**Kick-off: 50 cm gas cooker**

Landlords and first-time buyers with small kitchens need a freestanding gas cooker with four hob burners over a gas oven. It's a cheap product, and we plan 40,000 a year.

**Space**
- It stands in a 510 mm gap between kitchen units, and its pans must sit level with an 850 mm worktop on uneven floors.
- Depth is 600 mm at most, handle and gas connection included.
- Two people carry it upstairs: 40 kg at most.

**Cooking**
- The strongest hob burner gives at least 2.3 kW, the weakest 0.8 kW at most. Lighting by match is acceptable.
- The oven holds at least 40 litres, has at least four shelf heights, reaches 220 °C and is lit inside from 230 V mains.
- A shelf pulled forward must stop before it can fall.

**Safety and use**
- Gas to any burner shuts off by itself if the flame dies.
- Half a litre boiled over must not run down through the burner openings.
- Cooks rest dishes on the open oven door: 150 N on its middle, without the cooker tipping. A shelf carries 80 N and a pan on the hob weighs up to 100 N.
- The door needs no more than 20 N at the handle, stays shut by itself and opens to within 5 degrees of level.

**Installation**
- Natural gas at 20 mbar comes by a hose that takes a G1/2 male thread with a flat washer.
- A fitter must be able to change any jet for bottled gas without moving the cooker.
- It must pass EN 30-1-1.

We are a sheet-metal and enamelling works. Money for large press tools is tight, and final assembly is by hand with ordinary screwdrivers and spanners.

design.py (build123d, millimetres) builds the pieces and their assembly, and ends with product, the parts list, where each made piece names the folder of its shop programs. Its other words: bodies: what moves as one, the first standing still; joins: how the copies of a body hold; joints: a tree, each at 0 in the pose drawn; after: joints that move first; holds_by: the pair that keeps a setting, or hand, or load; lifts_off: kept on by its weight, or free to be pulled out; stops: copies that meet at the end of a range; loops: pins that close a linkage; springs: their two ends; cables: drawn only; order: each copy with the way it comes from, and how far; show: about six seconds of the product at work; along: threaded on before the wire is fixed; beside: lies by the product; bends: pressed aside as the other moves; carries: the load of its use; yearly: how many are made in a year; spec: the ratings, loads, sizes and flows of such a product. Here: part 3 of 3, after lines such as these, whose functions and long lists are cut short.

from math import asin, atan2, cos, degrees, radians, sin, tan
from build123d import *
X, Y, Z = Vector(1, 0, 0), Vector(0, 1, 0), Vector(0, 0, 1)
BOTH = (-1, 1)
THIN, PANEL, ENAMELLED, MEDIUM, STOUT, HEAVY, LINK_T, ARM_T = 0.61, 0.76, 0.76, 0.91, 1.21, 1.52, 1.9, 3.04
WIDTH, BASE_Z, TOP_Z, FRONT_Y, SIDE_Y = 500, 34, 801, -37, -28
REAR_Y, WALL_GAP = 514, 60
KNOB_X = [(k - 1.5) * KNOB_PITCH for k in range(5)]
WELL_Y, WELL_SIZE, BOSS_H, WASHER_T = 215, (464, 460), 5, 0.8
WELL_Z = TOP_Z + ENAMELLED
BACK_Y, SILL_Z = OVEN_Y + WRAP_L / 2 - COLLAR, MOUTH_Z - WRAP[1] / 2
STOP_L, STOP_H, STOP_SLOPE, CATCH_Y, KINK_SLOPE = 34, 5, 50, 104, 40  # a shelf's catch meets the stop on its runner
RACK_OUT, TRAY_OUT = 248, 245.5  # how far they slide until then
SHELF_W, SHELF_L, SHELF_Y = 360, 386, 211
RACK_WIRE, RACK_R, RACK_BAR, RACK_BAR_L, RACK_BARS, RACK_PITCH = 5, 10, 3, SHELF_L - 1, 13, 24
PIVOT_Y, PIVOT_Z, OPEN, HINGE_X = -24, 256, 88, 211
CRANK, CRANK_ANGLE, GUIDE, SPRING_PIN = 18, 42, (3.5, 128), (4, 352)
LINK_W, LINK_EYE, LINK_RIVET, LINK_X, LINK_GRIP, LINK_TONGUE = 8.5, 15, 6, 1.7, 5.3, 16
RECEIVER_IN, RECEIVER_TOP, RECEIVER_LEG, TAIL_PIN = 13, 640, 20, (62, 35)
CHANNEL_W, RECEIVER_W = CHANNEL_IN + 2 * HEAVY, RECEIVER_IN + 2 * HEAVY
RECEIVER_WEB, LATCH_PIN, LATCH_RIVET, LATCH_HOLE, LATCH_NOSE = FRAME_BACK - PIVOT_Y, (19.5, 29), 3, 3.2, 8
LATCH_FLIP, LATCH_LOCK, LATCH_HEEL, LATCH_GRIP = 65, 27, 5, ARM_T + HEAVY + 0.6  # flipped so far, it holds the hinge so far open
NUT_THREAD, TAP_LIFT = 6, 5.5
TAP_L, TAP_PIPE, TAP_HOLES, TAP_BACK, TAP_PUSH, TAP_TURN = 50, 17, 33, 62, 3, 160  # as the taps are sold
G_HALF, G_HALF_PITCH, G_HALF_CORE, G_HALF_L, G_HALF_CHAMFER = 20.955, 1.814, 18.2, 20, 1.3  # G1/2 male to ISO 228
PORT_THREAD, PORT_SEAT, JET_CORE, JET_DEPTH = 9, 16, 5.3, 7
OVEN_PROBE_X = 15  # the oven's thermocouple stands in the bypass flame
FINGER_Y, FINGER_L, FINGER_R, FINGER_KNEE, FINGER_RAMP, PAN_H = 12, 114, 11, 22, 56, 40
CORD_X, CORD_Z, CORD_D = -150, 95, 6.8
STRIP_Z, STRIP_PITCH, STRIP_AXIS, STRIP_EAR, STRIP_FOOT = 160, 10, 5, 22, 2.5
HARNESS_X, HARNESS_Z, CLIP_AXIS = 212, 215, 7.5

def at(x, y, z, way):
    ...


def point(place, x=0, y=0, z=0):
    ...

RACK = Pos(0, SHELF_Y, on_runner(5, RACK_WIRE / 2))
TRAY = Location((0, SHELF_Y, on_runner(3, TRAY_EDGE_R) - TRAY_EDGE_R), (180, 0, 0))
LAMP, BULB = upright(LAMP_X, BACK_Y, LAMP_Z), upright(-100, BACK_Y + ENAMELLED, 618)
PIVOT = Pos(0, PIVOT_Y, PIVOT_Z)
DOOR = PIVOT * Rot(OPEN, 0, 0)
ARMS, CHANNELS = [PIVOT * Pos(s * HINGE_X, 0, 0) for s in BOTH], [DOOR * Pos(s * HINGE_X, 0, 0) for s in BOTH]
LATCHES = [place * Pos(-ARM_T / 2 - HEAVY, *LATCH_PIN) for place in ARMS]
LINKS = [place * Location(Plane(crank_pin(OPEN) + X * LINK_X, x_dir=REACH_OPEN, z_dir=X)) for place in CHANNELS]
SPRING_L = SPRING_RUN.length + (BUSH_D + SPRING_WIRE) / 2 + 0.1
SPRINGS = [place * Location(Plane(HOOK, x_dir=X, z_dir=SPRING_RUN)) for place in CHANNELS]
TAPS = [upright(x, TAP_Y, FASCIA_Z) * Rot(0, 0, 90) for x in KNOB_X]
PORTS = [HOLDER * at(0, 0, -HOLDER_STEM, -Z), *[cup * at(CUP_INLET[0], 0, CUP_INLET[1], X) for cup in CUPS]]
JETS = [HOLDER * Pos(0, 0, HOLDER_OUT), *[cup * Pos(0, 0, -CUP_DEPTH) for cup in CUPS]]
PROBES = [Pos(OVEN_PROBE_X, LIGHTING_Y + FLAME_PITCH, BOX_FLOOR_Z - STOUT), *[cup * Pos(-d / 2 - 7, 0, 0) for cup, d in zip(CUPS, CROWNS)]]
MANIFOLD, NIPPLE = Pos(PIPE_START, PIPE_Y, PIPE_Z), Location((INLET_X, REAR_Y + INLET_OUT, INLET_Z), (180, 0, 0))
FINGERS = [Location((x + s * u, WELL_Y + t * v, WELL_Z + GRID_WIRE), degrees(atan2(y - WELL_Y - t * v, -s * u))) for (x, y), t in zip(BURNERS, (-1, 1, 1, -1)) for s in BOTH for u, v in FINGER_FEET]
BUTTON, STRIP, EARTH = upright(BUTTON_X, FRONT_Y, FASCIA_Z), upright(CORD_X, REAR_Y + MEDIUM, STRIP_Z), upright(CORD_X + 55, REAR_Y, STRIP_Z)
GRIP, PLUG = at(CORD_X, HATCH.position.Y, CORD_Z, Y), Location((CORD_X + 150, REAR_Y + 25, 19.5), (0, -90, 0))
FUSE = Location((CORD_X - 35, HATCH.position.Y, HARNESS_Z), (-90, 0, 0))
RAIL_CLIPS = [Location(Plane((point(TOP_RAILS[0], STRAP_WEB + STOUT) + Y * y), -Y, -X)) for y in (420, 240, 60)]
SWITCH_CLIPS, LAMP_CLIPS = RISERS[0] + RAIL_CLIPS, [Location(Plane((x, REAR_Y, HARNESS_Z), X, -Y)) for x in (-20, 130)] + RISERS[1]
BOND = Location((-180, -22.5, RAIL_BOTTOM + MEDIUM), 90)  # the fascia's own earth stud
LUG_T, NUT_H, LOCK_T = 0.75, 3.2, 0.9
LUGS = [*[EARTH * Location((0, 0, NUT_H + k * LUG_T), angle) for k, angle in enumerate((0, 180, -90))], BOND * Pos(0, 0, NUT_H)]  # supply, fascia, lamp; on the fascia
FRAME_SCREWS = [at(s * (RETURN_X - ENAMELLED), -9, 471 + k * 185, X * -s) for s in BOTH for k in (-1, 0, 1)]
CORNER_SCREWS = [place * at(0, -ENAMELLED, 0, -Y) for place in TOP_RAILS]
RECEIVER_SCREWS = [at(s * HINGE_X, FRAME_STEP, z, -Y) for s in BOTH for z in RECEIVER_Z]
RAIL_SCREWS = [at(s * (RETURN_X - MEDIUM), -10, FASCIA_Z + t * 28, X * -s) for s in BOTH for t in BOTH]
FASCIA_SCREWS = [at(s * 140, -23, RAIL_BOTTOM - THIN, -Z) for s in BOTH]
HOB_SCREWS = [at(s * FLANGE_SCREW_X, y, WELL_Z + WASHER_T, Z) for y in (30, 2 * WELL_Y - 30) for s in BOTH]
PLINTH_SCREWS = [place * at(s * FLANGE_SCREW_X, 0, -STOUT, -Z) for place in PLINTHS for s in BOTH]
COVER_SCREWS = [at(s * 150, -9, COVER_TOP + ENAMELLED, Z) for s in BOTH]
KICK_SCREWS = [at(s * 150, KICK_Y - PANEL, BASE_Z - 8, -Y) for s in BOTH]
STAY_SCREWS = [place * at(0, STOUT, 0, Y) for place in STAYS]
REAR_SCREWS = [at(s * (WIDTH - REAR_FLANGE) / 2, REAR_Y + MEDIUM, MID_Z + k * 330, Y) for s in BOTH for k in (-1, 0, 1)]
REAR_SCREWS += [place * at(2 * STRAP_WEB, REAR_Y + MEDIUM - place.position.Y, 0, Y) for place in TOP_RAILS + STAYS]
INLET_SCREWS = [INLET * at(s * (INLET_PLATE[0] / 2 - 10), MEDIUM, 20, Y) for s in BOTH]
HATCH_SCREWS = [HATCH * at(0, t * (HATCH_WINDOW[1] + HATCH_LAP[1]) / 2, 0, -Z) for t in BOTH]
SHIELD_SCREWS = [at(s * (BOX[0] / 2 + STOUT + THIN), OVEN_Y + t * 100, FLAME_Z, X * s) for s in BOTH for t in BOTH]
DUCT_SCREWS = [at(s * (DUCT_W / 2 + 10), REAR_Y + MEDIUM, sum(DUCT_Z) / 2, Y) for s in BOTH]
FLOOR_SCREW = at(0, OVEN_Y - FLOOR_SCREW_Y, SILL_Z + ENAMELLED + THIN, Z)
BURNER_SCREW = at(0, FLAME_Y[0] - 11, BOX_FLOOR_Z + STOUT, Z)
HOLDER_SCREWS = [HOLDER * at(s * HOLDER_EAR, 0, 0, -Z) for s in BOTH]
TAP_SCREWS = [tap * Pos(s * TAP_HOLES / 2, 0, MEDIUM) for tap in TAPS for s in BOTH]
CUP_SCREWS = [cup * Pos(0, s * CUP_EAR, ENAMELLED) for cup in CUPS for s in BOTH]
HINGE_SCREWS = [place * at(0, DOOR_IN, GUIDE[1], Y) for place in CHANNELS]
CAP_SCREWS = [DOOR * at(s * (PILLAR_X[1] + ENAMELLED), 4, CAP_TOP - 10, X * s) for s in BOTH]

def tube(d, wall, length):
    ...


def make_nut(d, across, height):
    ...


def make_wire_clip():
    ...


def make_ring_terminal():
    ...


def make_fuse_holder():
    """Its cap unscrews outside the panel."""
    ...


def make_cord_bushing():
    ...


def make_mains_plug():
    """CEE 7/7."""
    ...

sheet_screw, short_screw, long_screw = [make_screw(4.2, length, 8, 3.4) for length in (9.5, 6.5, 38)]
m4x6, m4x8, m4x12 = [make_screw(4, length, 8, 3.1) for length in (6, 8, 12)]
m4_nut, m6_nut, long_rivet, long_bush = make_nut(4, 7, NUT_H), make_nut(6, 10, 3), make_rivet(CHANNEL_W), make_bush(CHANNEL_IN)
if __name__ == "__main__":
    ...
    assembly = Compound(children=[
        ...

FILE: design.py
        *[place * at(0, 0, -t, -Z) * m4x12 for place, t in ((EARTH, MEDIUM), (BOND, MEDIUM + THIN))],  # Earth screw
        *[place * Pos(0, 0, z) * m4_nut for place, lugs in ((EARTH, 3), (BOND, 1)) for z in (0, NUT_H + lugs * LUG_T + LOCK_T)],  # Earth nut
        *[place * Pos(0, 0, NUT_H + lugs * LUG_T) * tube(7.6, 1.75, LOCK_T) for place, lugs in ((EARTH, 3), (BOND, 1))],  # Earth washer
        *[place * make_wire_clip() for place in SWITCH_CLIPS + LAMP_CLIPS],  # Wire clip
        *[place * make_ring_terminal() for place in LUGS],  # Earth terminal
        FUSE * make_fuse_holder(),  # Fuse holder-1
        FUSE * at(0, 0, -MEDIUM, -Z) * make_nut(12, 14, 3),  # Fuse nut-1

        Location(GRIP.position, (-90, 0, 0)) * make_cord_bushing(),  # Cord bushing-1
        PLUG * make_mains_plug(),  # Mains plug-1
        *[place * sheet_screw for place in FRAME_SCREWS],  # Frame screw

        *[place * sheet_screw for place in CORNER_SCREWS],  # Corner screw
        *[place * sheet_screw for place in RECEIVER_SCREWS],  # Receiver screw
        *[place * sheet_screw for place in RAIL_SCREWS],  # Rail screw
        *[place * short_screw for place in FASCIA_SCREWS],  # Fascia screw
        *[place * sheet_screw for place in HOB_SCREWS],  # Hob screw
        *[place * Pos(0, 0, -WASHER_T) * tube(9, 2.35, WASHER_T) for place in HOB_SCREWS],  # Hob washer
        *[place * sheet_screw for place in SHIELD_SCREWS],  # Shield screw
        *[place * sheet_screw for place in INLET_SCREWS],  # Inlet screw
        *[place * sheet_screw for place in HATCH_SCREWS],  # Hatch screw
        *[place * sheet_screw for place in PLINTH_SCREWS],  # Plinth screw
        *[place * sheet_screw for place in COVER_SCREWS + KICK_SCREWS],  # Cover screw
        *[place * sheet_screw for place in STAY_SCREWS],  # Stay screw
        *[place * sheet_screw for place in REAR_SCREWS],  # Rear screw
        *[place * sheet_screw for place in DUCT_SCREWS],  # Duct screw
        FLOOR_SCREW * sheet_screw,  # Floor screw-1
        BURNER_SCREW * sheet_screw,  # Burner screw-1
        *[place * short_screw for place in HINGE_SCREWS],  # Hinge screw
        *[place * sheet_screw for place in CAP_SCREWS],  # Cap screw
        *[place * long_screw for place in HOLDER_SCREWS],  # Holder screw
        *[place * m4x6 for place in TAP_SCREWS],  # Tap screw
        *[place * m4x8 for place in CUP_SCREWS],  # Cup screw
    ])


def made(material, finish, *names):
    return {name: {"folder": name.lower().replace(" ", "_").replace("-", "_"), "material": material, "finish": finish} for name in names}


def standard(size, *names):
    return {name: {"bought": size} for name in names}


def unit(name, material, finish, grams, *threads):
    return {"bought": name, "material": material, "finish": finish, "grams": grams, "threads": list(threads)}


def thread(male, d, pitch, start, end):
    return {"male": male, "d": d, "pitch": pitch, "from": start, "to": end}


def tap_unit(name, title):
    pipes = [thread(True, 10, 1, [s * TAP_L / 2, 0, -TAP_PIPE], [s * (TAP_L / 2 - 9), 0, -TAP_PIPE]) for s in BOTH]
    screws = [thread(False, 4, 0.7, [s * TAP_HOLES / 2, 0, 0], [s * TAP_HOLES / 2, 0, -4]) for s in BOTH]
    return {f"{name} body": unit(title, "aluminium", "aluminium", 115, *pipes, *screws), f"{name} plug": unit(title, "brass", "brass", 14), f"{name} spindle": unit(title, "steel", "zinc steel", 11)}


def copies(name, *numbers):
    return [f"{name}-{n}" for n in numbers]


def put(name, numbers, way=None, travel=30, **more):
    return {"put": copies(name, *numbers), **({"from": way, "travel": travel} if way else {}), **more}


def group(name, steps, **move):
    """Steps that build something aside, and the step that fits it."""
    return [{"group": name, "steps": steps}, {"put": ["@" + name], **move}]


def come(way, travel):
    return {"from": way, "travel": travel}


def lead(d, finish, *stations):
    return {"d": d, "finish": finish, "through": [["body", place, way] for place, way in stations]}


def through(clips, k, way=1):
    """Stations of the k-th of three leads in a row of clips."""
    return [(point(clip * Pos(0, 0, CLIP_AXIS) * Rot(120 * k, 0, 0), z=1.5), clip.x_axis.direction * way) for clip in clips[::way]]


def hinge_steps(n):
    """Riveted and sprung on the bench, then slid into its pillar."""
    steps = [put("Hinge arm", [n]), *[put(name, [n], X) for name in ("Hinge link", "Link pin", "Pivot bush", "Guide bush")], put("Hinge spacer", [2 * n - 1], -X), put("Hinge spacer", [2 * n], X)]
    steps += [put("Hinge spring", [n], -INWARD), put("Spring bush", [n], X), put("Hinge channel", [n], INWARD, 40), *[put(pin, [n], X) for pin in ("Pivot pin", "Guide pin", "Spring pin")]]
    return group(f"hinge {n}", steps, **come(-ALONG, 400))


def tube_steps(n, **move):
    name = TUBES[n - 1]
    return group(name, [put(name, [1]), put("Tube nut", [n], -Z, 20), put("Tube screw", [n], -PORTS[n - 1].z_axis.direction, 25)], **move)


def support_steps(n):
    return group(f"pan support {n}", [put("Support frame", [n]), put("Support finger", range(8 * n - 7, 8 * n + 1), Z)], **come(Z, 60))


ALONG, INWARD = DOOR.z_axis.direction, DOOR.y_axis.direction
TWO, FOUR, FIVE = (1, 2), (1, 2, 3, 4), (1, 2, 3, 4, 5)
TUBES = ["Oven tube", "Front left tube", "Rear left tube", "Rear right tube", "Front right tube"]
CONTROLS = ["oven", "front left", "rear left", "rear right", "front right"]
VALVES = [("Thermostat", 1), *[("Tap", n) for n in FOUR]]
SIZES = [("Medium", 1), ("Medium", 2), ("Small", 1), ("Large", 1)]
CUP_COPIES = ["Burner cup-1", "Burner cup-2", "Small burner cup-1", "Large burner cup-1"]
RACK_COPIES = ["Rack frame-1", *copies("Rack bar", *range(1, RACK_BARS + 1))]
SHELF_IN = BACK_Y - SHELF_Y - SHELF_L / 2
LAMP_UNIT = "snap-in oven light, 15 W 230 V bulb E14, ceramic holder, glass cover, 300 C"
SWITCH_UNIT = "panel push button switch 16 mm, latching, white, 250 V 3 A"
STRIP_UNIT = "mains terminal block with end fixing ears, 3 ways, 2.5 mm2, 250 V 16 A"
JET_THREAD, PROBE_THREAD = thread(True, 6, 0.75, [0, 0, -4.5], [0, 0, 0]), thread(True, 6, 1, [0, 0, 0], [0, 0, 7])
POLES = [k * STRIP_PITCH for k in (-1, 0, 1)]  # live, neutral, earth
OVER_STOPS = [Y * -200, Z * (STOP_H + 0.3), Y * -250]
LUG_ENDS = [point(lug, 0, 17, 1.65) for lug in LUGS]
TAP_ENDS = [point(tap, z=5 - TAP_BACK) for tap in TAPS]

product = {
    "name": "Freestanding gas cooker, 50 cm",
    "yearly": 40000,
    "pieces": {
        **made("steel DC01", "#f1f2f7 paint", "Side panel", "Lower cover", "Fascia", "Hob top"),
        **made("steel DC01", "#101012 paint", "Front frame", "Cavity half", "Cavity back", "Burner box", "Oven floor", "Tray", "Left pillar", "Right pillar", "Door cap", "Flue duct", "Flue shield", "Large cap", "Medium cap", "Small cap"),
        **made("galvanised steel DX51D", "zinc steel", "Plinth", "Rear panel", "Tap rail", "Top rail", "Oven stay", "Anti-tip bracket", "Base panel", "Mains hatch"),
        **made("galvanised steel DX51D", "zinc steel", "Heat shield"),
        **made("structural steel S355", "zinc steel", "Hinge arm", "Hinge link", "Hinge channel", "Hinge receiver"),
        **made("mild steel S235", "zinc steel", "Hinge latch", "Manifold", "Manifold plug", "Tap stub", "Inlet nipple", "Inlet bracket"),
        **made("mild steel S235", "#101012 paint", "Flue pipe", "Support frame", "Support finger"),
        **made("structural steel S355", "chrome", "Rack frame", "Rack bar"),
        **made("stainless steel 430", "stainless steel", "Floor clip", "Oven burner", "Burner foot"),
        **made("spring steel", "blackened steel", "Hinge spring"),
        **made("aluminium 6061-T4", "aluminium", *TUBES),
        **made("aluminium A380", "aluminium", "Burner cup", "Large burner cup", "Small burner cup", "Large crown", "Medium crown", "Small crown", "Jet holder", "Oven venturi"),
        **made("aluminium 6063-T6", "#f1f2f7 paint", "Handle bar"),
        **made("PA6-GF30", "black plastic", "Handle post"),
        **made("PBT-GF30", "white plastic", "Knob"),
        **standard("TAPPING 4.2x9.5", *[f"{job} screw" for job in ("Frame", "Corner", "Receiver", "Rail", "Hob", "Plinth", "Cover", "Stay", "Rear", "Shield", "Inlet", "Hatch", "Duct", "Floor", "Burner", "Cap")]),
        **standard("TAPPING 4.2x6.5", "Fascia screw", "Hinge screw"),
        **standard("TAPPING 4.2x38", "Holder screw"),
        **standard("TAPPING 2.9x6.5", "Strip screw"),
        **standard("ISO7045 M4x6", "Tap screw"),
        **standard("ISO7045 M4x8", "Cup screw"),
        **standard("ISO7045 M4x12", "Earth screw"),
        **standard("ISO4032 M4", "Earth nut"),
        **standard("ISO4035 M6", "Probe nut", "Lock nut"),
        **standard("CLINCH M6", "Foot nut"),
        **standard("NYLON M4", "Handle washer"),
        **standard(f"RIVET 5x{CHANNEL_W:g}", "Pivot pin", "Guide pin", "Spring pin"),
        **standard(f"RIVET 5x{RECEIVER_W:g}", "Receiver pin"),
        **standard(f"RIVET {LINK_RIVET}x{LINK_GRIP}", "Link pin"),
        **standard(f"RIVET {LATCH_RIVET}x{LATCH_GRIP:g}", "Latch pin"),
        **standard("DIN137 M3", "Latch washer"),
        "Handle screw": unit("hexagon head tapping screw ISO 1479 ST4.2 x 19", "steel", "zinc steel", 2.5, thread(True, 4.2, -1.4, [0, 0, 0], [0, 0, -19])),
        "Hob washer": unit("ptfe washer M4, 4.3 x 9 x 0.8", "PTFE", "white plastic", 0.1),
        "Earth washer": unit("spring lock washer M4, DIN 127 B, 4.1 x 7.6 x 0.9", "spring steel", "zinc steel", 0.2),
        "Wire clip": unit("push-in wire clip 8 mm, for a 4.8 hole, PA46, 150 C", "PA46", "white plastic", 0.5),
        **tap_unit("Thermostat", "gas tap M10x1 with oven thermostat 140-250 C, flame failure, spindle 8, for 6.35 tube"),
        **tap_unit("Tap", "gas tap M10x1, flame failure, spindle 8, 5 kW, for 6.35 tube"),
        **{f"{size} jet": unit(f"gas jet M6x0.75, {bore} mm", "brass", "brass", 1.6, JET_THREAD) for size, bore in (("Oven", 0.97), ("Medium", 1.01), ("Small", 0.58), ("Large", 1.15))},
        **{name: unit("compression nut M10x1 with olive, for 6.35 tube", "brass", "brass", 8, thread(False, 10, 1, [0, 0, -NUT_THREAD], [0, 0, 0])) for name in ("Stub nut", "Tube nut")},
        "Tube screw": unit("male tube nut M10x1 with olive, for 6.35 tube", "brass", "brass", 6, thread(True, 10, 1, [0, 0, -7.5], [0, 0, 2.5])),
        "Thermocouple": unit("flame thermocouple M6, copper lead with M8x1 union", "stainless steel", "stainless steel", 6, PROBE_THREAD),
        "Thermostat bulb": unit("sensing bulb 4 x 100 of the oven thermostat, with capillary", "stainless steel", "stainless steel", 15, PROBE_THREAD),
        "Hinge spacer": unit("steel spacer sleeve 11 x 8.2 x 8.3", "steel", "zinc steel", 2.8),
        **{f"{job} bush": unit("case-hardened steel sleeve 8 x 5.2 x 20", "steel", "zinc steel", 4.6) for job in ("Pivot", "Guide", "Spring")},
        "Receiver bush": unit("case-hardened steel sleeve 8 x 5.2 x 13", "steel", "zinc steel", 3),
        "Knob ring": unit("spring clip ring for a knob's hub, 11.4 free x 6 x 0.6", "spring steel", "blackened steel", 1.1),
        "Foot": unit("adjustable appliance foot M6 x 40, base 25, 50 kg", "steel", "white plastic", 11, thread(True, 6, 1, [0, 0, 11], [0, 0, 51])),
        "Outer pane": unit("toughened glass 496 x 421 x 4", "glass", "black glass", 2090),
        "Inner pane": unit("heat-reflecting toughened glass 389 x 420 x 4", "glass", "black glass", 1630),
        "Door seal": unit("oven door seal, hollow silicone profile 11 x 8 x 0.6 with nine hooks", "silicone", "#303032 rubber", 25),
        "Insulation": unit("mineral wool felt 20 mm, foil faced, 600 C", "mineral wool", "aluminium", 900),
        "Lamp housing": unit(LAMP_UNIT, "stainless steel", "stainless steel", 12),
        "Lamp holder": unit(LAMP_UNIT, "ceramic", "white ceramic", 24),
        "Lamp bulb": unit(LAMP_UNIT, "glass", "clear glass", 9),
        "Lamp cover": unit(LAMP_UNIT, "glass", "clear glass", 28),
        "Lamp switch": unit(SWITCH_UNIT, "PBT", "white plastic", 7, thread(True, 16, 1, [0, 0, 0], [0, 0, -15])),
        "Lamp button": unit(SWITCH_UNIT, "PBT", "white plastic", 1),
        "Switch nut": unit("panel nut M16x1", "brass", "nickel", 2, thread(False, 16, 1, [0, 0, 0], [0, 0, 3])),
        "Terminal strip housing": unit(STRIP_UNIT, "PA6-GF30 V0", "white plastic", 9),
        "Terminal strip tubes": unit(STRIP_UNIT, "brass", "brass", 2.9),
        "Earth terminal": unit("crimp ring terminal M4, 0.5-1.5 mm2", "copper, tinned", "tin", 0.6),
        "Fuse holder": unit("panel fuse holder M12x1 with fuse 5 x 20, T 1 A 250 V", "PBT", "black plastic", 6, thread(True, 12, 1, [0, 0, 0], [0, 0, -9])),
        "Fuse nut": unit("panel nut M12x1", "brass", "nickel", 1.5, thread(False, 12, 1, [0, 0, 0], [0, 0, 3])),
        "Cord bushing": unit("snap-in strain relief grommet and cord grip for 6.8 mm cord", "PA6", "black plastic", 1.4),
        "Mains plug": unit("moulded earthed mains plug, CEE 7/7, 250 V", "PVC", "black plastic", 55),
    },
    "bodies": {
        "body": ["Front frame-1"],
        "door": [
            *[f"{name}-1" for name in ("Outer pane", "Inner pane", "Left pillar", "Right pillar", "Door cap", "Handle bar")],
            *[f"{name}-{n}" for name in ("Handle post", "Handle washer", "Handle screw", "Cap screw", "Hinge screw", "Hinge channel", "Hinge spring", "Pivot pin", "Guide pin", "Spring pin") for n in TWO],
            *[f"{job} bush-{n}" for job in ("Pivot", "Guide", "Spring") for n in TWO],
            *copies("Hinge spacer", *FOUR),
        ],
        **{f"{part} {n}": [f"Hinge {part}-{n}"] for part in ("link", "latch") for n in TWO},
        **{f"{control} plug": [f"{valve} plug-{n}"] for control, (valve, n) in zip(CONTROLS, VALVES)},
        **{f"{control} knob": [f"{valve} spindle-{n}", f"Knob-{k}", f"Knob ring-{k}"] for k, control, (valve, n) in zip(FIVE, CONTROLS, VALVES)},
        "rack": RACK_COPIES,
        "tray": ["Tray-1"],
        "button": ["Lamp button-1"],
        "lamp cover": ["Lamp cover-1"],
    },
    "joins": [
        # the cavity is laser welded and the wires are resistance welded
        *[[f"Cavity half-{n}", other, "weld"] for n in TWO for other in ("Front frame-1", "Cavity back-1", "Burner box-1")],
        ["Cavity half-1", "Cavity half-2", "weld"],
        ["Flue pipe-1", "Cavity back-1", "weld"],
        ["Oven burner-1", "Burner foot-1", "weld"],
        *[[bar, "Rack frame-1", "weld"] for bar in RACK_COPIES[1:]],
        *[[f"Support finger-{k + 1}", f"Support frame-{k // 8 + 1}", "weld"] for k in range(len(FINGERS))],
        # the manifold's joints are all brazed by torch
        ["Inlet bracket-1", "Inlet nipple-1", "solder"],
        *[[part, "Manifold-1", "solder"] for part in ["Manifold plug-1", "Inlet nipple-1", *copies("Tap stub", *FIVE)]],
        # only the olive inside each nut bites into its tube, and the nut turns on it
        *[[f"Stub nut-{n}", f"Tap stub-{n}", "crimp"] for n in FIVE],
        *[[f"{nut}-{n}", f"{name}-1", "crimp"] for n, name in zip(FIVE, TUBES) for nut in ("Tube nut", "Tube screw")],
        # a knob's slit hub grips by the spring ring round it, not by its fit
        *[[f"Knob-{k}", f"{valve} spindle-{n}", "press"] for k, (valve, n) in zip(FIVE, VALVES)],
        *[[f"Knob ring-{k}", f"Knob-{k}", "clamp"] for k in FIVE],
        # clinch nuts are held by sheet that flows into their groove
        *[[f"Foot nut-{n}", f"Plinth-{(n + 1) // 2}", "press"] for n in FOUR],
        # heat-proof silicone bonds the panes
        *[[f"{pane} pane-1", f"{hand} pillar-1", "glue"] for pane in ("Outer", "Inner") for hand in ("Left", "Right")],
        ["Door seal-1", "Front frame-1", "snap"],
        ["Lamp housing-1", "Cavity back-1", "snap"],
        ["Cord bushing-1", "Mains hatch-1", "snap"],
        *[[f"Wire clip-{k + 1}", "Top rail-1" if clip in RAIL_CLIPS else "Rear panel-1", "snap"] for k, clip in enumerate(SWITCH_CLIPS + LAMP_CLIPS)],
        *[["Insulation-1", f"Cavity half-{n}", "rests"] for n in TWO],
        *[[f"{size} crown-{n}", cup, "rests"] for cup, (size, n) in zip(CUP_COPIES, SIZES)],
        *[[f"{size} cap-{n}", f"{size} crown-{n}", "rests"] for size, n in SIZES],
        *[[f"Support frame-{n}", "Hob top-1", "rests"] for n in TWO],
    ],

    "joints": [
        {"name": "door", "type": "hinge", "on": "body", "moves": "door", "at": PIVOT.position, "axis": X, "range": [-OPEN, 0]},
        *[{"name": f"link {n}", "type": "hinge", "on": "body", "moves": f"link {n}", "at": place.position, "axis": X} for n, place in zip(TWO, LINKS)],
        *[{"name": f"latch {n}", "type": "hinge", "on": "body", "moves": f"latch {n}", "at": place.position, "axis": X, "range": [0, LATCH_FLIP], "holds_by": [f"Latch washer-{n}", f"Hinge latch-{n}"]} for n, place in zip(TWO, LATCHES)],
        # a tap needs the push only to leave its shut position
        *[{"name": control, "type": "hinge", "on": "body", "moves": f"{control} plug", "at": tap.position, "axis": -Y, "range": [0, TAP_TURN], "after": {f"{control} push": TAP_PUSH}} for control, tap in zip(CONTROLS, TAPS)],
        *[{"name": f"{control} push", "type": "slide", "on": f"{control} plug", "moves": f"{control} knob", "at": tap.position, "axis": Y, "range": [0, TAP_PUSH]} for control, tap in zip(CONTROLS, TAPS)],
        *[{"name": name, "type": "slide", "on": "body", "moves": name, "at": place.position, "axis": -Y, "range": [-SHELF_IN, out], "lifts_off": True} for name, place, out in (("rack", RACK, RACK_OUT), ("tray", TRAY, TRAY_OUT))],
        {"name": "lamp button", "type": "slide", "on": "body", "moves": "button", "at": BUTTON.position, "axis": Y, "range": [0, 2.5]},
        {"name": "lamp cover", "type": "hinge", "on": "body", "moves": "lamp cover", "at": LAMP.position, "axis": -Y, "range": [0, 540]},  # it unscrews
        # the feet also screw out by up to 17 mm, to level the cooker and bring it to 850; here they stay as set
    ],
    "loops": [{"between": [f"link {n}", "door"], "type": "slot", "at": point(place, 0, *GUIDE), "axis": X, "along": link.x_axis.direction} for n, place, link in zip(TWO, CHANNELS, LINKS)],
    "springs": [{"copy": f"Hinge spring-{n}", "from": [f"link {n}", place.position], "to": ["door", point(place, z=SPRING_L)]} for n, place in zip(TWO, SPRINGS)],
    "bends": [["Door seal-1", "Inner pane-1"]],
    "stops": [
        {"joint": "door", "at": 0, "between": ["Hinge link-1", "Guide bush-1"]},
        # the springs hold the door on its seal, which they squeeze by a fifth
        {"joint": "door", "at": -OPEN, "between": ["Inner pane-1", "Door seal-1"]},
        {"joint": "rack", "at": -SHELF_IN, "between": ["Rack frame-1", "Cavity back-1"]},
        {"joint": "tray", "at": -SHELF_IN, "between": ["Tray-1", "Cavity back-1"]},
        # drawn out to here, a shelf must be lifted to come further
        {"joint": "rack", "at": RACK_OUT, "between": ["Rack frame-1", "Cavity half-1"]},
        {"joint": "tray", "at": TRAY_OUT, "between": ["Tray-1", "Cavity half-1"]},
        *[{"joint": f"latch {n}", "at": angle, "between": [f"Hinge latch-{n}", f"{other}-{n}"]} for n in TWO for angle, other in ((0, "Hinge receiver"), (LATCH_FLIP, "Link pin"))],
    ],

    "cables": [
        lead(CORD_D, "black rubber", (point(PLUG, z=60), -X), ((CORD_X + 20, REAR_Y + 35, 60), Z), (point(GRIP, z=7), -Y), (point(GRIP, z=-15), -Y)),
        *[lead(2.2, f"{colour} plastic", (point(GRIP, z=-15), -Y), (point(STRIP, x, -25, STRIP_AXIS), Z), (point(STRIP, x, -4, STRIP_AXIS), Z)) for x, colour in zip(POLES, ("brown", "blue", "green"))],
        # silicone-covered leads, clipped well away from the flue: live through fuse and switch to the lamp, neutral back, and earth to the stud, the fascia and the lamp's housing
        lead(2.2, "brown rubber", (point(STRIP, POLES[0], 4, STRIP_AXIS), Z), (point(STRIP, POLES[0], 20, STRIP_AXIS), Z), (point(FUSE, 15, 12, -45), Z - X), (point(FUSE, 3, 0, -33), Y)),
        lead(2.2, "brown rubber", (point(FUSE, -3, 0, -33), -Y), (point(FUSE, -18, -20, -45), Z), *through(SWITCH_CLIPS, 0), (point(BUTTON, -4, -20, -65), Z), (point(BUTTON, -4, 0, -33), -Y)),
        lead(2.2, "black rubber", (point(BUTTON, 4, 0, -33), Y), (point(BUTTON, 4, -20, -65), -Z), *through(SWITCH_CLIPS, 1, -1), ((CORD_X - 20, REAR_Y - 20, HARNESS_Z + 35), X), *through(LAMP_CLIPS, 1), (point(LAMP, 4, -12, -85), Z - X), (point(LAMP, -6, 0, -60), -Y)),
        lead(2.2, "blue rubber", (point(STRIP, POLES[1], 4, STRIP_AXIS), Z), (point(STRIP, POLES[1], 25, STRIP_AXIS), Z), *through(LAMP_CLIPS, 2), (point(LAMP, 18, -12, -80), Z - X), (point(LAMP, 6, 0, -60), -Y)),
        lead(2.2, "green rubber", (point(STRIP, POLES[2], 4, STRIP_AXIS), Z), (point(STRIP, 32, 36, 10), X), (LUG_ENDS[0], -Z)),
        lead(2.2, "green rubber", (LUG_ENDS[1], -Z), ((CORD_X + 25, REAR_Y - 35, STRIP_Z - 35), -X), ((-HARNESS_X - 4, REAR_Y - 25, HARNESS_Z), Z), *through(SWITCH_CLIPS, 2), ((-HARNESS_X - 8, 15, 690), Z - Y), (LUG_ENDS[3], X)),
        lead(2.2, "green rubber", (LUG_ENDS[2], X), *through(LAMP_CLIPS, 0), (point(LAMP, 20, -25, -50), Z - X - Y), (point(LAMP, 0, -15.5, -26), -Y)),
        # thermocouple leads to the taps' magnets, and the thermostat's capillary
        lead(2.5, "copper", (TAP_ENDS[0], Y), ((-135, 410, 690), Y), ((-140, 452, 620), -Z), ((-120, 452, 300), -Z), ((-60, 410, 228), -Y), ((OVEN_PROBE_X, 130, 220), -Y), (point(PROBES[0], z=-14), Z)),
        *[lead(2.5, "copper", (end, Y), (end + Y * 25, Y), (point(probe, z=-55), Z), (point(probe, z=-14), Z)) for end, probe in zip(TAP_ENDS[1:], PROBES[1:])],
        lead(1.2, "stainless steel", (point(TAPS[0], -9, 0, -40), -Z), ((KNOB_X[0], 100, 680), Y), ((KNOB_X[0], 430, 675), Y), ((-100, 455, 640), -Z), (point(BULB, z=-14), -Y)),
    ],
    "order": [
        put("Front frame", [1]), put("Cavity half", [1], -X, 220), put("Cavity half", [2], X, 220), put("Cavity back", [1], Y), put("Burner box", [1], -Z, 60), put("Flue pipe", [1], Y),
        *[step for n in TWO for step in group(f"receiver {n}", [put("Hinge receiver", [n]), put("Receiver bush", [n], Y), put("Receiver pin", [n], X)], path=[Y * 3, X * BOTH[n - 1] * 50])],
        put("Receiver screw", FOUR, -Y),
        {"put": ["Lamp housing-1", "Lamp holder-1", "Lamp bulb-1", "Lamp cover-1"], "path": [Y * -80, (-30, 0, -30), Y * -450]},
        put("Thermostat bulb", [1], Y, 80), put("Probe nut", [6], -Y, 450), put("Thermocouple", [1], -Z), put("Probe nut", [1], path=[Z * 100, Y * -150]),
        put("Heat shield", [1], -Z, 80), put("Shield screw", TWO, -X), put("Shield screw", (3, 4), X), put("Oven venturi", [1], Y, 60),
        put("Insulation", [1], Y, 500), put("Top rail", TWO, Y, 520), put("Wire clip", (4, 5, 6), -X), put("Corner screw", TWO, -Y), put("Oven stay", TWO, Y, 140), put("Stay screw", TWO, Y, 150),
        put("Side panel", [1], -X, 70), put("Side panel", [2], X, 70), put("Frame screw", (1, 2, 3), path=[X * 15, Y * -40]), put("Frame screw", (4, 5, 6), path=[X * -15, Y * -40]),
        put("Base panel", [1], -Z),
        *[step for n in TWO for step in group(f"plinth {n}", [put("Plinth", [n]), put("Foot nut", [2 * n - 1, 2 * n], -Z)], **come(-Z, 30))],
        put("Plinth screw", FOUR, -Z), *[step for n in FOUR for step in group(f"foot {n}", [put("Foot", [n]), put("Lock nut", [n], Z)], **come(-Z, 60))],
        put("Tap rail", [1], -Y, 40), put("Rail screw", TWO, path=[X * 50, Y * 30, Z * 120]), put("Rail screw", (3, 4), path=[X * -50, Y * 30, Z * 120]),
        *group("gas rail", [
            put("Manifold", [1]), put("Manifold plug", [1], -X), put("Inlet nipple", [1], -Z), put("Inlet bracket", [1], -Z, 80), put("Tap stub", FIVE, Z), put("Stub nut", FIVE, Z),
            *[{"put": [f"{valve} {part}-{n}" for part in ("body", "plug", "spindle")], **come(Z, 30)} for valve, n in VALVES],
            *tube_steps(1, **come(Z, 60)), *group("oven jet holder", [put("Jet holder", [1]), put("Oven jet", [1], -Y)], **come(-Y, 30)),
        ], **come(Y, 600)),
        put("Tap screw", range(1, 11), -Y), put("Holder screw", TWO, Y, 150),
        *[step for n in FIVE[1:] for step in tube_steps(n, **come(Z, 60))],
        *[step for k, (size, n) in zip(FOUR, SIZES) for step in group(f"cup {k}", [{"put": [CUP_COPIES[k - 1]]}, put(f"{size} jet", [n], Z, 35)], path=[PORTS[k].z_axis.direction * -(PORT_SEAT + 2), Z * 60])],
        *group("oven burner", [put("Oven burner", [1]), put("Burner foot", [1], -Y)], path=[Y * -15, Z * 120, Y * -420]),
        put("Burner screw", [1], path=[Z * 120, Y * -100]),
        *group("back", [
            put("Rear panel", [1]), put("Flue shield", [1], -Y), put("Flue duct", [1], -Y), put("Duct screw", TWO, Y),
            put("Earth screw", [1], Y), put("Earth nut", [1], -Y), *[put("Earth terminal", [n], -Y) for n in (1, 2, 3)], put("Earth washer", [1], -Y), put("Earth nut", [2], -Y),
            put("Wire clip", (1, 2, 3, 7, 8, 9, 10, 11), -Y),
        ], **come(Y, 80)),
        put("Rear screw", range(1, 11), Y), put("Inlet screw", TWO, Y),
        *group("mains", [
            put("Mains hatch", [1]), {"put": ["Terminal strip housing-1", "Terminal strip tubes-1"], **come(-Y, 30)}, put("Strip screw", TWO, -Y),
            put("Fuse holder", [1], Y, 45), put("Fuse nut", [1], -Y, 45), put("Cord bushing", [1], Y),
        ], **come(Y, 60)),
        put("Hatch screw", TWO, Y), put("Mains plug", [1], Y),
        *group("fascia", [put("Fascia", [1]), {"put": ["Lamp switch-1", "Lamp button-1"], **come(-Y, 40)}, put("Switch nut", [1], Y, 40)], **come(-Y, 50)),
        put("Fascia screw", TWO, path=[Z * -10, Y * -30]), put("Earth screw", [2], path=[Z * -15, Y * -30]),
        *[put(name, [n], path=[Z * 14, Y * 14, Z * 120]) for name, n in (("Earth nut", 3), ("Earth terminal", 4), ("Earth washer", 2), ("Earth nut", 4))],
        *[step for k in FIVE for step in group(f"knob {k}", [put("Knob", [k]), put("Knob ring", [k], Y)], **come(-Y, 30))],
        *group("hob", [put("Hob top", [1]), put("Thermocouple", FIVE[1:], -Z), put("Probe nut", FIVE[1:], Z)], **come(Z, 50)),
        put("Cup screw", range(1, 9), Z, 45), put("Hob washer", FOUR, Z, 45), put("Hob screw", FOUR, Z, 45),
        put("Lower cover", [1], -Y, 50), put("Cover screw", TWO, path=[Z * 12, Y * -50]), put("Cover screw", (3, 4), -Y),
        put("Oven floor", [1], path=[Z * 40, Y * -450]), put("Floor clip", [1], path=[Z * 20, Y * -100]), put("Floor screw", [1], path=[Z * 40, Y * -100]),
        put("Door seal", [1], -Y, 50),
        *group("door", [
            put("Outer pane", [1]),
            *group("handle", [put("Handle bar", [1]), put("Handle post", [1], -X), put("Handle post", [2], X)], **come(-INWARD, 30)),
            put("Handle washer", TWO, INWARD), put("Handle screw", TWO, INWARD), put("Left pillar", [1], -X, 60), put("Right pillar", [1], X, 60), put("Inner pane", [1], INWARD),
            put("Door cap", [1], ALONG), put("Cap screw", [1], -X), put("Cap screw", [2], X),
            *hinge_steps(1), *hinge_steps(2), put("Hinge screw", TWO, INWARD),
        ], turn={"at": point(ARMS[0], 0, *TAIL_PIN), "axis": X, "angle": -6}, **come(-Y, 80)),
        # the latches are riveted with the hinges and hold them part open until the door is hung; they stand here because they are flipped up last
        put("Hinge latch", TWO, path=[Y * -5, Z * 15, Y * -60]), put("Latch washer", TWO, path=[Z * 40, Y * -60]), put("Latch pin", TWO, X, 10),
        *group("rack", [put("Rack frame", [1]), put("Rack bar", range(1, RACK_BARS + 1), Z)], path=OVER_STOPS),
        put("Tray", [1], path=OVER_STOPS),
        *[put(f"{size} {part}", [n], Z, 50) for part in ("crown", "cap") for size, n in SIZES],
        *support_steps(1), *support_steps(2),
        put("Anti-tip bracket", [1], Y, 60),
    ],
    "show": [
        {"move": {"lamp button": 2.5}, "seconds": 0.3},
        {"light": True, "seconds": 0.3},
        {"move": {"tray": 180, "rack": 120}, "seconds": 1},
        {"move": {"tray": 0, "rack": 0}, "seconds": 1},
        {"move": {"oven push": TAP_PUSH, "front right push": TAP_PUSH}, "seconds": 0.3},
        {"move": {"oven": TAP_TURN, "front right": 90}, "seconds": 1},
        {"move": {"oven push": 0, "front right push": 0}, "seconds": 0.3},
        {"move": {"door": -OPEN}, "seconds": 1.8},
    ],
    # the bracket is no fixed part of the cooker: it is screwed to the wall behind it, at the slot's height, and holds the rear down under a heavy load on the door
    "beside": ["Anti-tip bracket-1"],
    "carries": [{"on": ["Inner pane-1"], "newtons": 150}, {"on": RACK_COPIES[3:-2], "newtons": 80}, {"on": copies("Support finger", *FOUR), "newtons": 100}],
    "spec": {
        "size": [WIDTH, None, round(WELL_Z + PAN_H)],
        "grams": 34500,
        "mates": [["Inlet nipple-1", "G1/2"]],
        "volts": 230,
        "watts": 15,
        "hot": {"Oven burner-1": 400, "Burner foot-1": 350, "Burner box-1": 300, "Oven floor-1": 300, **{f"{size} cap-{n}": 400 for size, n in SIZES}},
        "flows": [{"of": "natural gas", "bar": 0.02, "in": point(NIPPLE, z=G_HALF_L - 8), "out": point(jet, z=-JET_DEPTH), "open": {control: 90}, "shut": {control: 0}, "bore": 2} for control, jet in zip(CONTROLS, JETS)],
    },
}
